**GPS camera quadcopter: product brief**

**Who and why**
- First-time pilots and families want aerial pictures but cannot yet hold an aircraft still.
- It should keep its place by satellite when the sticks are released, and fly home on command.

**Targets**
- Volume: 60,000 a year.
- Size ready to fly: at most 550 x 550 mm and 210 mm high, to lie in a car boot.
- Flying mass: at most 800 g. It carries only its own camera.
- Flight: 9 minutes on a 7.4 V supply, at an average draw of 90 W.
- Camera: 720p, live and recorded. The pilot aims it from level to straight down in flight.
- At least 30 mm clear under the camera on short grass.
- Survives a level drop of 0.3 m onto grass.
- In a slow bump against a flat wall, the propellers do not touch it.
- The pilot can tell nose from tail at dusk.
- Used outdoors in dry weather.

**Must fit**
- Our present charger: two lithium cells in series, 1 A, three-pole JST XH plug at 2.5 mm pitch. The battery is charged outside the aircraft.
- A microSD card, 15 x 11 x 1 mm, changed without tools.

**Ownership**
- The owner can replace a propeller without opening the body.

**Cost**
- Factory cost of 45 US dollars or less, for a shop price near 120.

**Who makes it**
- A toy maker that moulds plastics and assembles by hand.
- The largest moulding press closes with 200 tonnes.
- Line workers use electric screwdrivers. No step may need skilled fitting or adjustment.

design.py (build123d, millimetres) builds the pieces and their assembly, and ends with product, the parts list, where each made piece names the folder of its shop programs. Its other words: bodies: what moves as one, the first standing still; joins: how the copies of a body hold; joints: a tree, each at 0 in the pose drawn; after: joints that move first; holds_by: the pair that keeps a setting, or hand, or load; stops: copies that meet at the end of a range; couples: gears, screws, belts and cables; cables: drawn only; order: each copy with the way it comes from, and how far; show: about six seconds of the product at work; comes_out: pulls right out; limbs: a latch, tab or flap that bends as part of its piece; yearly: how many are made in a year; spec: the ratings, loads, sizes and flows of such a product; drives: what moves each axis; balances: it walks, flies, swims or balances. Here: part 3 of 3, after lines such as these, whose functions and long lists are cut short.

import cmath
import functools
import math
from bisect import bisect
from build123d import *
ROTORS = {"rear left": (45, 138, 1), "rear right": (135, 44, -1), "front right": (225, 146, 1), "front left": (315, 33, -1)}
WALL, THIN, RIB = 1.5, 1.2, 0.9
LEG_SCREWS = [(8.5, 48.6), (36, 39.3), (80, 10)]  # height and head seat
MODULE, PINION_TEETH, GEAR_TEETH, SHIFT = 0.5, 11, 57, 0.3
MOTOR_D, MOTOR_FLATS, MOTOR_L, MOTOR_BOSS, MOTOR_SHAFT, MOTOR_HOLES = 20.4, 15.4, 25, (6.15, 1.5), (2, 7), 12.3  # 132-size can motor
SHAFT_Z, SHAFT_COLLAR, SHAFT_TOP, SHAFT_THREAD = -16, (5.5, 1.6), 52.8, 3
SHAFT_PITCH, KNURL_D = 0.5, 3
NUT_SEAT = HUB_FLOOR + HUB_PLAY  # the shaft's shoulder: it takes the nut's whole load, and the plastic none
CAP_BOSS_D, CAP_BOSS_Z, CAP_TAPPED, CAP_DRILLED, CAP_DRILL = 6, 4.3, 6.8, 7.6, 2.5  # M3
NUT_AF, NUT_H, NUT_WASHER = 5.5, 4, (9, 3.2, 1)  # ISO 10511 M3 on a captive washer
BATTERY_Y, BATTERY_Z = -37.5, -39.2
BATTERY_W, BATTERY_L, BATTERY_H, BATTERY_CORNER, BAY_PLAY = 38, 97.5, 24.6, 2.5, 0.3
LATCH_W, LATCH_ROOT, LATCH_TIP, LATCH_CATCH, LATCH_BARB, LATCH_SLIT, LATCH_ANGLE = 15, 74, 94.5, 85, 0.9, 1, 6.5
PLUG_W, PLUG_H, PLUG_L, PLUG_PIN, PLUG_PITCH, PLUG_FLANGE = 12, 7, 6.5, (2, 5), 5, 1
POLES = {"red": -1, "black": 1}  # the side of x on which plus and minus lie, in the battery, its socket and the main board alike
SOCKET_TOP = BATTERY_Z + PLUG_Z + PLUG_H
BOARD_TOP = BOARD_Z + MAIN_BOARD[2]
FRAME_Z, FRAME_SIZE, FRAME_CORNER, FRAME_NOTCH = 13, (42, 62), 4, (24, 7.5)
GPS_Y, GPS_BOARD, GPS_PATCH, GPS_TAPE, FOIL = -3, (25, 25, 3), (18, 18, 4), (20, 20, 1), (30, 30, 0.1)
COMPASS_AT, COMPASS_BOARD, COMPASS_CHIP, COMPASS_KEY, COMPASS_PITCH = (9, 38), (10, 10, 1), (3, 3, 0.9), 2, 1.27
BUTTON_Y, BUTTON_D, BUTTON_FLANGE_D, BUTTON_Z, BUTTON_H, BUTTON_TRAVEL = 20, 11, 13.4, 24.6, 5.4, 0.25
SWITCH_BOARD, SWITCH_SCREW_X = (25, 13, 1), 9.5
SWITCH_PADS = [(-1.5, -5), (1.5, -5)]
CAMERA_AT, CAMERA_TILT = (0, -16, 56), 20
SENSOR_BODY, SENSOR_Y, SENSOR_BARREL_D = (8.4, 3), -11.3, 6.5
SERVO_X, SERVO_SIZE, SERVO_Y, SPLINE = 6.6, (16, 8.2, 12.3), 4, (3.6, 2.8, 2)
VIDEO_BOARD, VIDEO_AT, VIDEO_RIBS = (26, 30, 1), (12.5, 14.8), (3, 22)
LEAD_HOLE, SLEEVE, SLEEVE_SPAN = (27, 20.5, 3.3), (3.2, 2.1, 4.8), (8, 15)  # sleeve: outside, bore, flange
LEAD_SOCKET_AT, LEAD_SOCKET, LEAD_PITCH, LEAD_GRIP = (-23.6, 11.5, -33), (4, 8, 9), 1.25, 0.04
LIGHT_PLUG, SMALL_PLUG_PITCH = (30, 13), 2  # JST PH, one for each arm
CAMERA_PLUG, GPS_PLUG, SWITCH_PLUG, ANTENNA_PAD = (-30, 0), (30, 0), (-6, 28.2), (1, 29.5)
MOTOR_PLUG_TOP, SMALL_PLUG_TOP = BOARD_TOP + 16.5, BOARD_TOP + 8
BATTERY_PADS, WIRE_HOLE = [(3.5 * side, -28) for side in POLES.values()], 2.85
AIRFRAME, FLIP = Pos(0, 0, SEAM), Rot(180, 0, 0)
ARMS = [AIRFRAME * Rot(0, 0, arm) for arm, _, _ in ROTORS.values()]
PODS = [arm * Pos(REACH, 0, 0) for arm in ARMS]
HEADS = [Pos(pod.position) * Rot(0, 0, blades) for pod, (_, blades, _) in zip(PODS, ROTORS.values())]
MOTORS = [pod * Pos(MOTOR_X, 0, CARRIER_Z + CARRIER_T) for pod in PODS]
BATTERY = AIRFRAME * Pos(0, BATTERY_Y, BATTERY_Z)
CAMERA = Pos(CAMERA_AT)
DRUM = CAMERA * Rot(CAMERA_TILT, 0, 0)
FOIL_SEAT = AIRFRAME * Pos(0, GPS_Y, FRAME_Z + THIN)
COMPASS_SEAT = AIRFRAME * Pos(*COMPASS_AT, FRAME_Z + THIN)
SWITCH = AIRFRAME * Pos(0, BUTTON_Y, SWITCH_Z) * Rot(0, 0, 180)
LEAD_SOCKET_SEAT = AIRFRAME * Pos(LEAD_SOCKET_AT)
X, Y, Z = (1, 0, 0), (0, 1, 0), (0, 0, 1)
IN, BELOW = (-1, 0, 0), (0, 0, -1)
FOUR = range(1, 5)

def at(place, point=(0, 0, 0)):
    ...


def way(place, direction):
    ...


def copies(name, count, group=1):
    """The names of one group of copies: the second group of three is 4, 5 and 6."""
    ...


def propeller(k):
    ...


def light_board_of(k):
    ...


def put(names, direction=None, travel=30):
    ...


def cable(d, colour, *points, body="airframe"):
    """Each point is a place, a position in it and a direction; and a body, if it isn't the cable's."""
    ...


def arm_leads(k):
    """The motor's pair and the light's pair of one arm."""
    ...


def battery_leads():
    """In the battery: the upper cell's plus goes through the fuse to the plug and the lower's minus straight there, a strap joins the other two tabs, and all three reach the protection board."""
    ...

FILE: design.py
def socket_lead(colour, x, y):
    """One of the pair that is soldered to the battery's socket and into the main board, on the bench."""
    pole, rear, bend = POLES[colour] * PLUG_PITCH / 2, BATTERY_Y - PLUG_L + 1.5, BOARD_TOP + 2
    return cable(2.2, colour, (AIRFRAME, (pole, rear, SOCKET_TOP), Z), (AIRFRAME, (pole, rear, bend), Z), (AIRFRAME, (x, (rear + y) / 2, bend + (y - rear) / 2), Y),
                 (AIRFRAME, (x, y, bend), BELOW), (AIRFRAME, (x, y, BOARD_TOP), BELOW))


def switch_lead(colour, x, y):
    """One core from the switch board, through the frame's notch and a slack loop, to its plug."""
    plug = (SWITCH_PLUG[0] - math.copysign(SMALL_PLUG_PITCH / 2, x), SWITCH_PLUG[1])
    return cable(0.9, colour, (SWITCH, (x, y, -SWITCH_BOARD[2]), BELOW), (SWITCH, (x, y - 5, -10), (0, -1, 0)), (SWITCH, (x + 2, y - 11, -5), Z), (AIRFRAME, (plug[0], plug[1] + 4, 18), (0, -1, 0)),
                 (AIRFRAME, (*plug, FRAME_Z), BELOW), (AIRFRAME, (*plug, BOARD_TOP), BELOW))


GPS_CORES = ("red", "black", "yellow", "white", "green", "blue")  # the plug's poles: supply, ground, two serial lines, and the compass's clock and data


def gps_lead(k):
    """One core from the GPS module to its plug: supply, ground and two serial lines."""
    pole = 2.5 - k
    plug = (GPS_PLUG[0], GPS_PLUG[1] + pole * SMALL_PLUG_PITCH)
    return cable(0.6, GPS_CORES[k], (FOIL_SEAT, (GPS_BOARD[0] / 2, pole, 2.6), X), (FOIL_SEAT, (21, 1.5 + 1.4 * pole, 2.6), X),
                 (AIRFRAME, (*plug, SMALL_PLUG_TOP + 2), BELOW), (AIRFRAME, (*plug, BOARD_TOP), BELOW))


def compass_lead(n, k):
    """Core n from the compass, along the frame's edge, to pole k of the GPS plug, whose supply and ground it shares."""
    side, front = 1.5 - n, (0, -1, 0)
    lane, (x, y) = FRAME_SIZE[0] / 2 + 0.5 + 0.8 * side, (GPS_PLUG[0], GPS_PLUG[1] + (2.5 - k) * SMALL_PLUG_PITCH)
    return cable(0.6, GPS_CORES[k], (COMPASS_SEAT, (COMPASS_BOARD[0] / 2 - 1.5, side * COMPASS_PITCH, COMPASS_BOARD[2]), (1, 0, 1)),
                 (AIRFRAME, (lane, FRAME_SIZE[1] / 2, FRAME_Z + 3), front), (AIRFRAME, (lane, 22, FRAME_Z + 3), front), (AIRFRAME, (x, y + 4, FRAME_Z - side), front),
                 (AIRFRAME, (x, y, SMALL_PLUG_TOP + 2), BELOW), (AIRFRAME, (x, y, BOARD_TOP), BELOW))


def camera_leads(k):
    """One core of the camera's lead: from the main board to the belly's socket, and from its plug to the video board."""
    pole, (dy, dz) = k - 1.5, [(-0.45, -0.45), (-0.45, 0.45), (0.45, 0.45), (0.45, -0.45)][k]
    side, hole = pole * LEAD_PITCH, (LEAD_HOLE[0] + dy, LEAD_HOLE[1] + dz)
    plug = (CAMERA_PLUG[0], CAMERA_PLUG[1] + pole * SMALL_PLUG_PITCH)
    return [cable(0.7, ("red", "black", "yellow", "white")[k], (LEAD_SOCKET_SEAT, (0, side, 1), Z), (AIRFRAME, (-30, 2 + side, -19), (-0.5, -0.2, 1)), (AIRFRAME, (-39, side, -6), Z),
                  (AIRFRAME, (-39, side, SMALL_PLUG_TOP), Z), (AIRFRAME, (-34.5, side, SMALL_PLUG_TOP + 4.5), X), (AIRFRAME, (*plug, SMALL_PLUG_TOP), BELOW), (AIRFRAME, (*plug, BOARD_TOP), BELOW)),
            cable(0.7, "white", (CAMERA, (-2, 25 + side, VIDEO_AT[1] + VIDEO_BOARD[2]), Z), (CAMERA, (1.2 - SLEEVE_SPAN[0], *hole), IN), (CAMERA, (-SLEEVE_SPAN[1], *hole), IN),
                  (CAMERA, (-20.5, LEAD_HOLE[0] + side, LEAD_HOLE[1] - 1.5), IN), (LEAD_SOCKET_SEAT, (0, side, -LEAD_SOCKET[2] - 3), Z))]


def drive_steps(k):
    head, lower, upper = HEADS[k - 1], 2 * k - 1, 2 * k
    return [{"group": f"shaft {k}", "steps": [put(f"Rotor shaft-{k}"), put(f"Cross pin-{k}", way(head, X), 10)]},
            {"group": f"motor {k}", "steps": [put([f"Motor can-{k}", f"Motor armature-{k}"]), put(f"Pinion-{k}", BELOW, 10)]},
            {"group": f"drive {k}", "steps": [
                put(f"Drive carrier-{k}"),
                put([f"Bearing outer ring-{lower}", f"Bearing inner ring-{lower}"], BELOW, 10),
                put([f"Bearing outer ring-{upper}", f"Bearing inner ring-{upper}"], Z, 10),
                put(f"@motor {k}", Z, 40),
                put(copies("Motor screw, thread lock", 2, k), BELOW, 10),
                put(f"@shaft {k}", Z, 45),
                put(f"Main gear-{k}", BELOW, 12)]},
            put(f"@drive {k}", Z, 40), put(copies("Carrier screw", 3, k), Z, 40)]


def outfit_steps(k):
    out, back = way(ARMS[k - 1], X), way(ARMS[k - 1], IN)
    return [{"group": f"leg {k}", "steps": [put(f"Leg-{k}"), put(f"Leg cover-{k}", back, 15), put(copies("Leg screw", len(LEG_SCREWS), k), back, 15)]},
            put(f"@leg {k}", BELOW, 15), put(f"Leg retainer-{k}", out, 10),
            put(f"Guard-{k}", out, 15), put(f"Guard retainer-{k}", out, 12),
            put(f"Hub collar-{k}", Z, 30), put(propeller(k), Z, 25), put(f"Lock nut-{k}", Z, 15), put(f"Spinner cap-{k}", Z, 15)]


def made(folder, material, finish, **more):
    return dict(folder=folder, material=material, finish=finish, **more)


def bought(name, finish, material, grams, **more):
    return dict(bought=name, finish=finish, material=material, grams=grams, **more)


WHITE, RED, BLACK = "white plastic", "#d01c14 plastic", "black plastic"
MOTOR_NAME = "brushed DC motor, 132 size, 7.4 V 25 W, 27000 rpm at that load, with knurled shaft and suppression capacitors"
SERVO_NAME = "2 g micro servo 5 V 0.025 N m, plastic gearbox 250:1, with potentiometer"
SWITCH_NAME = "tactile switch 6 x 6 x 9.5, 12 V 50 mA, with return spring"
SCREW_NAME, SMALL_SCREW_NAME = "TAPPING 2x6", "TAPPING 1.7x5"

product = {
    "name": "GPS camera quadcopter",
    "yearly": 60000,
    "balances": True,
    "pieces": {
        "Lower shell": made("lower_shell", "ABS", WHITE),
        "Upper shell": made("upper_shell", "ABS", WHITE),
        "Leg": made("leg", "ABS", WHITE),
        "Leg cover": made("leg_cover", "ABS", WHITE),
        "Leg retainer": made("leg_retainer", "PC", RED),
        "Light lens": made("light_lens", "PC", "clear"),
        "Front light board": made("front_light_board", "FR4", "FR4"),
        "Rear light board": made("rear_light_board", "FR4", "FR4"),
        "Drive carrier": made("carrier", "PA6-GF30", BLACK),
        "Pinion": made("pinion", "brass C360", "brass"),
        "Main gear": made("main_gear", "acetal (POM)", "#e6dcb4 plastic"),
        "Rotor shaft": made("rotor_shaft", "stainless steel 304", "stainless steel",
                            threads=[{"male": True, "d": SHAFT_THREAD, "pitch": SHAFT_PITCH, "from": [0, 0, NUT_SEAT + NUT_WASHER[2]], "to": [0, 0, SHAFT_TOP]}]),
        "Hub collar": made("hub_collar", "PC", RED),
        "Anticlockwise propeller": made("anticlockwise_propeller", "ABS", WHITE),
        "Clockwise propeller": made("clockwise_propeller", "ABS", WHITE),
        "Spinner cap": made("spinner_cap", "ABS", "chrome", threads=[{"male": False, "d": SHAFT_THREAD, "pitch": SHAFT_PITCH, "from": [0, 0, CAP_BOSS_Z], "to": [0, 0, CAP_BOSS_Z + CAP_TAPPED]}]),
        "Guard": made("guard", "PP", WHITE),
        "Guard retainer": made("guard_retainer", "PC", RED),
        "Deck": made("deck", "ABS", WHITE),
        "Soft washer": made("soft_washer", "silicone", "blue rubber"),
        "Main board": made("main_board", "FR4", "FR4"),
        "Barometer tape": made("barometer_tape", "foam", "white foam"),
        "Barometer foam": made("barometer_foam", "foam", "black foam"),
        "GPS frame": made("gps_frame", "ABS", "grey plastic"),
        "GPS foam tape": made("gps_tape", "foam", "white foam"),
        "Switch board": made("switch_board", "FR4", "FR4"),
        "Power button": made("power_button", "ABS", WHITE),
        "Battery tray": made("battery_tray", "ABS", WHITE),
        "Battery lid": made("battery_lid", "ABS", WHITE),
        "Cell foam": made("cell_pad", "foam", "black foam"),
        "Camera bracket": made("camera_bracket", "ABS", WHITE),
        "Left camera half": made("left_camera_half", "ABS", WHITE),
        "Right camera half": made("right_camera_half", "ABS", WHITE),
        "Lens bezel": made("bezel", "ABS", "#2c2c2e plastic"),
        "Lens drum": made("lens_drum", "ABS", BLACK),
        **{f"{use} screw": {"bought": SCREW_NAME} for use in ("Shell", "Light", "Carrier", "Deck", "Board", "Switch", "Bracket", "Socket")},
        **{f"{use} screw": {"bought": SMALL_SCREW_NAME} for use in ("Leg", "Battery", "Camera")},
        "Motor screw, thread lock": {"bought": "ISO7045 M2x4"},  # pre-coated, and clear of all ABS
        "Bearing outer ring": {"bought": "BEARING 684"},  # balls, cage and shields are drawn as part of this ring
        "Bearing inner ring": {"bought": "BEARING 684"},
        "Cross pin": bought("spring pin ISO 8752 1.5 x 8", "blackened steel", "spring steel", 0.08),  # drawn solid and at the size of its hole
        "Lock nut": bought("nylon-insert lock nut M3 with captive washer 9 x 1", "zinc steel", "steel", 0.8,
                           threads=[{"male": False, "d": SHAFT_THREAD, "pitch": SHAFT_PITCH, "from": [0, 0, NUT_WASHER[2]], "to": [0, 0, NUT_WASHER[2] + NUT_H]}]),
        "Motor can": bought(MOTOR_NAME, "zinc steel", "steel", 16, threads=[{"male": False, "d": 2, "pitch": 0.4, "from": [0, s * MOTOR_HOLES / 2, 0], "to": [0, s * MOTOR_HOLES / 2, 3]} for s in (1, -1)]),
        "Motor armature": bought(MOTOR_NAME, "steel", "steel", 8),
        "Cell": bought("lithium polymer pouch cell 3.7 V 2 Ah 25C", "aluminium", "aluminium", 50),
        "Protection board": bought("2S charging protection and balancing module 3 A with thermistor and JST XH socket", "green paint", "FR4", 2),
        "Battery plug": bought("keyed two-pole battery connector 30 A, female", BLACK, "PA6", 1.5),
        "Battery fuse": bought("ceramic brick fuse 30 A, 10.1 x 3.1 x 3.1, breaking 300 A at 10 V DC, with insulating tape", WHITE, "ceramic", 0.3),
        "Battery socket": bought("keyed two-pole battery connector 30 A, male, with screw ears", BLACK, "PA6", 1.8),
        "Radio antenna": bought("2.4 GHz wire antenna, 31 mm", WHITE, "copper", 0.1),
        "Shield foil": bought("self-adhesive copper foil 30 x 30", "copper", "copper", 0.6),
        "GPS module": bought("GPS receiver module with 18 mm patch antenna, 3.3 V 45 mA", "#c8b49a plastic", "ceramic", 9),
        "Compass module": bought("three-axis compass module, I2C, 3.3 V 0.1 mA", "green paint", "FR4", 0.3),
        "Switch body": bought(SWITCH_NAME, BLACK, "PA6", 0.25),
        "Switch plunger": bought(SWITCH_NAME, BLACK, "PA6", 0.05),
        "Camera socket": bought("keyed four-pole panel socket 1.25 mm, 1 A", WHITE, "PA6", 0.3),
        "Camera plug": bought("keyed four-pole plug 1.25 mm, 1 A", WHITE, "PA6", 0.2),
        "Lead sleeve": bought("strain relief sleeve for a 2 mm lead", WHITE, "PVC", 0.05),
        "Video board": bought("720p WiFi video module with card slot and antenna, 5 V 1.2 W", "green paint", "FR4", 5),
        "Image sensor": bought("720p image sensor module with lens, 2.8 V", "#101018 plastic", "glass", 0.8),
        "Tilt servo case": bought(SERVO_NAME, BLACK, "PA6", 1.9),
        "Tilt servo output": bought(SERVO_NAME, WHITE, "acetal (POM)", 0.1),
    },
    "bodies": {
        "airframe": ["Lower shell-1"],
        **{f"{station} rotor": [f"{name}-{k}" for name in ("Rotor shaft", "Main gear", "Cross pin", "Hub collar", "Lock nut", "Spinner cap")]
           + [propeller(k)] + copies("Bearing inner ring", 2, k) for k, station in zip(FOUR, ROTORS)},
        **{f"{station} armature": [f"Motor armature-{k}", f"Pinion-{k}"] for k, station in zip(FOUR, ROTORS)},
        "lens": ["Lens drum-1", "Image sensor-1", "Tilt servo output-1"],
        "button": ["Power button-1", "Switch plunger-1"],
        "battery": ["Battery tray-1", "Battery lid-1", "Protection board-1", "Battery plug-1", "Battery fuse-1", *copies("Cell", 2), *copies("Cell foam", 2), *copies("Battery screw", 4)],
    },
    "joins": [
        # The outer rings are pressed into crush ribs; the inner rings are only a push fit, between the shaft's collar and the gear
        *[[f"Bearing {ring} ring-{n}", f"{seat}-{(n + 1) // 2}", "press"] for n in range(1, 9) for ring, seat in (("outer", "Drive carrier"), ("inner", "Rotor shaft"))],
        *[join for k in FOUR for join in (
            [f"Pinion-{k}", f"Motor armature-{k}", "press"], [f"Main gear-{k}", f"Rotor shaft-{k}", "press"], [f"Cross pin-{k}", f"Rotor shaft-{k}", "press"],
            [f"Drive carrier-{k}", "Upper shell-1", "press"], [f"Leg retainer-{k}", f"Leg-{k}", "snap"], [f"Guard retainer-{k}", "Upper shell-1", "snap"])],
        # Tapes, foil and the cells' foam are self-adhesive
        ["Barometer tape-1", "Main board-1", "glue"], ["Barometer foam-1", "Barometer tape-1", "glue"],
        ["Shield foil-1", "GPS frame-1", "glue"], ["GPS foam tape-1", "Shield foil-1", "glue"], ["GPS module-1", "GPS foam tape-1", "glue"], ["Compass module-1", "GPS frame-1", "glue"],
        ["Power button-1", "Switch plunger-1", "press"], ["Switch body-1", "Switch board-1", "solder"], ["Radio antenna-1", "Main board-1", "solder"],
        # The cells are taped together, and the fuse to the upper one
        ["Cell-2", "Cell-1", "glue"], ["Battery fuse-1", "Cell-2", "glue"], *[[foam, "Cell-2", "glue"] for foam in copies("Cell foam", 2)],
        # The camera's plug holds by the grip of its contacts, and is pulled by hand
        ["Lead sleeve-1", "Right camera half-1", "glue"], ["Camera socket-1", "Lower shell-1", "glue"], ["Camera plug-1", "Camera socket-1", "press"],
        ["Image sensor-1", "Lens drum-1", "glue"], ["Tilt servo case-1", "Left camera half-1", "glue"], ["Lens bezel-1", "Left camera half-1", "glue"],
        ["Left camera half-1", "Camera bracket-1", "snap"], ["Right camera half-1", "Camera bracket-1", "snap"],
    ],
    "joints": [
        *[{"name": f"{station} rotor", "type": "hinge", "on": "airframe", "moves": f"{station} rotor", "at": at(pod), "axis": [0, 0, turn]} for pod, (station, (_, _, turn)) in zip(PODS, ROTORS.items())],
        *[{"name": f"{station} motor", "type": "hinge", "on": "airframe", "moves": f"{station} armature", "at": at(motor), "axis": [0, 0, turn]} for motor, (station, (_, _, turn)) in zip(MOTORS, ROTORS.items())],
        {"name": "camera tilt", "type": "hinge", "on": "airframe", "moves": "lens", "at": CAMERA_AT, "axis": X, "range": [-CAMERA_TILT, 90 - CAMERA_TILT]},
        {"name": "power button", "type": "slide", "on": "airframe", "moves": "button", "at": at(SWITCH), "axis": BELOW, "range": [0, BUTTON_TRAVEL], "holds_by": ["Switch plunger-1", "Switch body-1"]},
        {"name": "battery", "type": "slide", "on": "airframe", "moves": "battery", "at": at(BATTERY), "axis": Y, "range": [0, BATTERY_L], "comes_out": True, "after": {"battery latch": LATCH_ANGLE}},
    ],
    "limbs": [{"name": "battery latch", "of": "Battery tray-1", "box": [[-LATCH_W / 2 - 0.4, LATCH_ROOT, -2], [LATCH_W / 2 + 0.4, LATCH_TIP + 0.4, THIN + 0.4]],
               "at": at(BATTERY, (0, LATCH_ROOT, THIN / 2)), "axis": X, "range": [0, LATCH_ANGLE]}],
    "stops": [
        {"joint": "power button", "at": BUTTON_TRAVEL, "between": ["Switch plunger-1", "Switch body-1"]},
        {"joint": "battery", "at": 0, "between": ["Battery plug-1", "Battery socket-1"]},
    ],
    "couples": [{"follows": f"{station} motor", "drive": f"{station} rotor", "ratio": -GEAR_TEETH / PINION_TEETH, "between": [f"Pinion-{k}", f"Main gear-{k}"]} for k, station in zip(FOUR, ROTORS)],
    "drives": [
        *[{"joint": f"{station} rotor", "by": [f"Motor can-{k}", f"Motor armature-{k}"], "rated": 0.035, "peak": 0.055, "speed": 5200 * 6} for k, station in zip(FOUR, ROTORS)],
        {"joint": "camera tilt", "by": ["Tilt servo case-1", "Tilt servo output-1"], "rated": 0.01, "peak": 0.025, "speed": 45},
    ],

    # Supply rails
    #   7.4 V: two cells in series, past the protection board, since a trip would drop the aircraft, and through a 30 A fuse to the 30 A connector; 11 A in hover, 12 A on average, 25 A at most; 16 AWG pair to the main board,
    #     whose controller watches the voltage and the motors' currents, and lands on a low battery; switched off, the board takes about 0.04 mA
    #   charging: 1 A, out of the aircraft, by the battery's own three-pole socket and through the protection board, which watches and balances each cell
    #   5 V: step-down converter on the main board, 2 A; feeds the lights, the 3.3 V regulator and, through a load switch that limits a short to 0.85 A, the camera
    #   3.3 V: regulator on the main board, 0.6 A; feeds controller, inertial sensor, barometer, current converter, radio, GPS module and compass
    # Loads and inputs
    #   each motor: 2.6 A in hover; its own low-side transistor, flyback diode and 10 milliohm shunt; 10 A keyed plug; 22 AWG pair along its arm
    #     Blocked, it would take 15 A: the controller reads each shunt every 2 ms, holds the motor to 6 A, and stops one that stays at that limit on a low duty for 0.3 s
    #   each light board: 5 V, 40 mA; one transistor for the front pair and one for the rear; keyed plug; 28 AWG pair along its arm
    #   camera: 5 V, 0.4 A, with tilt pulse and shutter line; four-core lead through the belly's socket to the video board, which passes power and pulse on to the servo
    #   image sensor: flat lead with a slack loop to the video board; GPS (serial) and compass (I2C): four cores each, in one six-pole plug
    #   power button: a pair to the converter's enable pin; the controller then holds it on, a capacitor bridging a reset, and at the next long press drops that hold, which leaves all four motor gates pulled low
    #   The rotors have no brakes or encoders, and there is no stop button: pulling the battery isolates everything.
    "cables": [  # the main board's sockets are among its parts; the plugs in them are drawn as their wires only, and the cells' flat tabs as thin wires
        *[lead for k in range(4) for lead in arm_leads(k)],
        *[socket_lead(colour, *place) for colour, place in zip(POLES, BATTERY_PADS)],
        *[gps_lead(k) for k in range(4)],
        *[compass_lead(n, k) for n, k in enumerate((0, 1, 4, 5))],
        cable(0.4, "grey", (FOIL_SEAT, (-GPS_BOARD[0] / 2, 0, 2), IN), (FOIL_SEAT, (-GPS_BOARD[0] / 2 - 1.8, 0, FOIL[2]), BELOW)),  # grounds the foil
        *[switch_lead(colour, *place) for colour, place in zip(("yellow", "white"), SWITCH_PADS)],
        *[lead for k in range(4) for lead in camera_leads(k)],
        cable(1, "orange", (CAMERA, (SERVO_X + 2, SERVO_Y + SERVO_SIZE[0] / 2, 0), Y), (CAMERA, (9, 18, 6), Z), (CAMERA, (9, 17, VIDEO_AT[1]), Z)),  # three cores drawn as one
        cable(0.3, "#b06a20", (DRUM, (0, SENSOR_Y + SENSOR_BODY[1], 0), Y, "lens"), (DRUM, (0, -1, 0), Y, "lens"), (CAMERA, (0, 17, 5), Z), (CAMERA, (0, 13, VIDEO_AT[1]), Z)),  # a flat lead drawn round
        *battery_leads(),
    ],
    "order": [
        put("Lower shell-1"),
        put("Camera bracket-1", BELOW, 10), put(copies("Bracket screw", 4), Z, 50), put("Camera socket-1", Z, 45),
        put(copies("Light lens", 4), Z), put([light_board_of(k) for k in FOUR], Z), put(copies("Light screw", 8), Z),
        *[step for k in FOUR for step in drive_steps(k)],
        put("Deck-1", Z), put(copies("Deck screw", 4), Z), put(copies("Soft washer", 4), Z),
        {"group": "controller", "steps": [put("Main board-1"), put("Radio antenna-1", Z), put("Barometer tape-1", Z), put("Barometer foam-1", Z)]}, put("@controller", Z),
        put("Battery socket-1", Z), put(copies("Socket screw", 2), Z),  # it comes in with the board, on its leads, and drops into the bulkhead ahead of the deck
        put(copies("Soft washer", 4, 2), Z), put("GPS frame-1", Z), put(copies("Board screw", 4), Z, 35), put("Shield foil-1", Z), put("GPS foam tape-1", Z), put("GPS module-1", Z), put("Compass module-1", Z),
        {"group": "switch", "steps": [put("Switch board-1"), put(["Switch body-1", "Switch plunger-1"], Z, 10), put("Power button-1", Z, 10)]},
        put("@switch", Z), put(copies("Switch screw", 2), Z),
        put("Upper shell-1", Z, 60), put(copies("Shell screw", 20), BELOW, 50),
        {"group": "drum", "steps": [put("Lens drum-1"), put("Image sensor-1", way(DRUM, Y), 25)]},
        {"group": "right half", "steps": [put("Right camera half-1"), put("Lead sleeve-1", X, 12)]},
        {"group": "camera", "steps": [
            put("Left camera half-1"), put(["Tilt servo case-1", "Tilt servo output-1"], IN), put("Video board-1", IN), put("@drum", IN),
            put("@right half", IN), put(copies("Camera screw", 2), IN), put("Lens bezel-1", (0, -1, -1), 20)]},
        put("@camera", Y, 45), put("Camera plug-1", BELOW, 8),
        *[step for k in FOUR for step in outfit_steps(k)],
        {"group": "battery", "steps": [
            put("Battery tray-1"), put("Cell-1", Z), put("Cell-2", Z), put("Protection board-1", Z), put("Battery plug-1", Z), put("Battery fuse-1", Z), put(copies("Cell foam", 2), Z), put("Battery lid-1", Z), put(copies("Battery screw", 4), Z)]},
        put("@battery", Y, BATTERY_L + 5),
    ],
    "show": [
        {"move": {"power button": BUTTON_TRAVEL}, "seconds": 0.3},
        {"move": {"power button": 0}, "light": True, "seconds": 0.3},
        {"move": {**{f"{station} rotor": 360 for station in ROTORS}, "camera tilt": -CAMERA_TILT}, "seconds": 1.2, "steady": True},
        {"move": {**{f"{station} rotor": 1800 for station in ROTORS}, "camera tilt": 90 - CAMERA_TILT}, "seconds": 2.4, "steady": True},
        {"move": {**{f"{station} rotor": 2880 for station in ROTORS}, "camera tilt": 0}, "seconds": 1.8, "steady": True},
    ],
    "spec": {"size": [507, 507, 190], "grams": 700, "volts": 7.4, "watts": 90, "run_hours": 0.15},
}
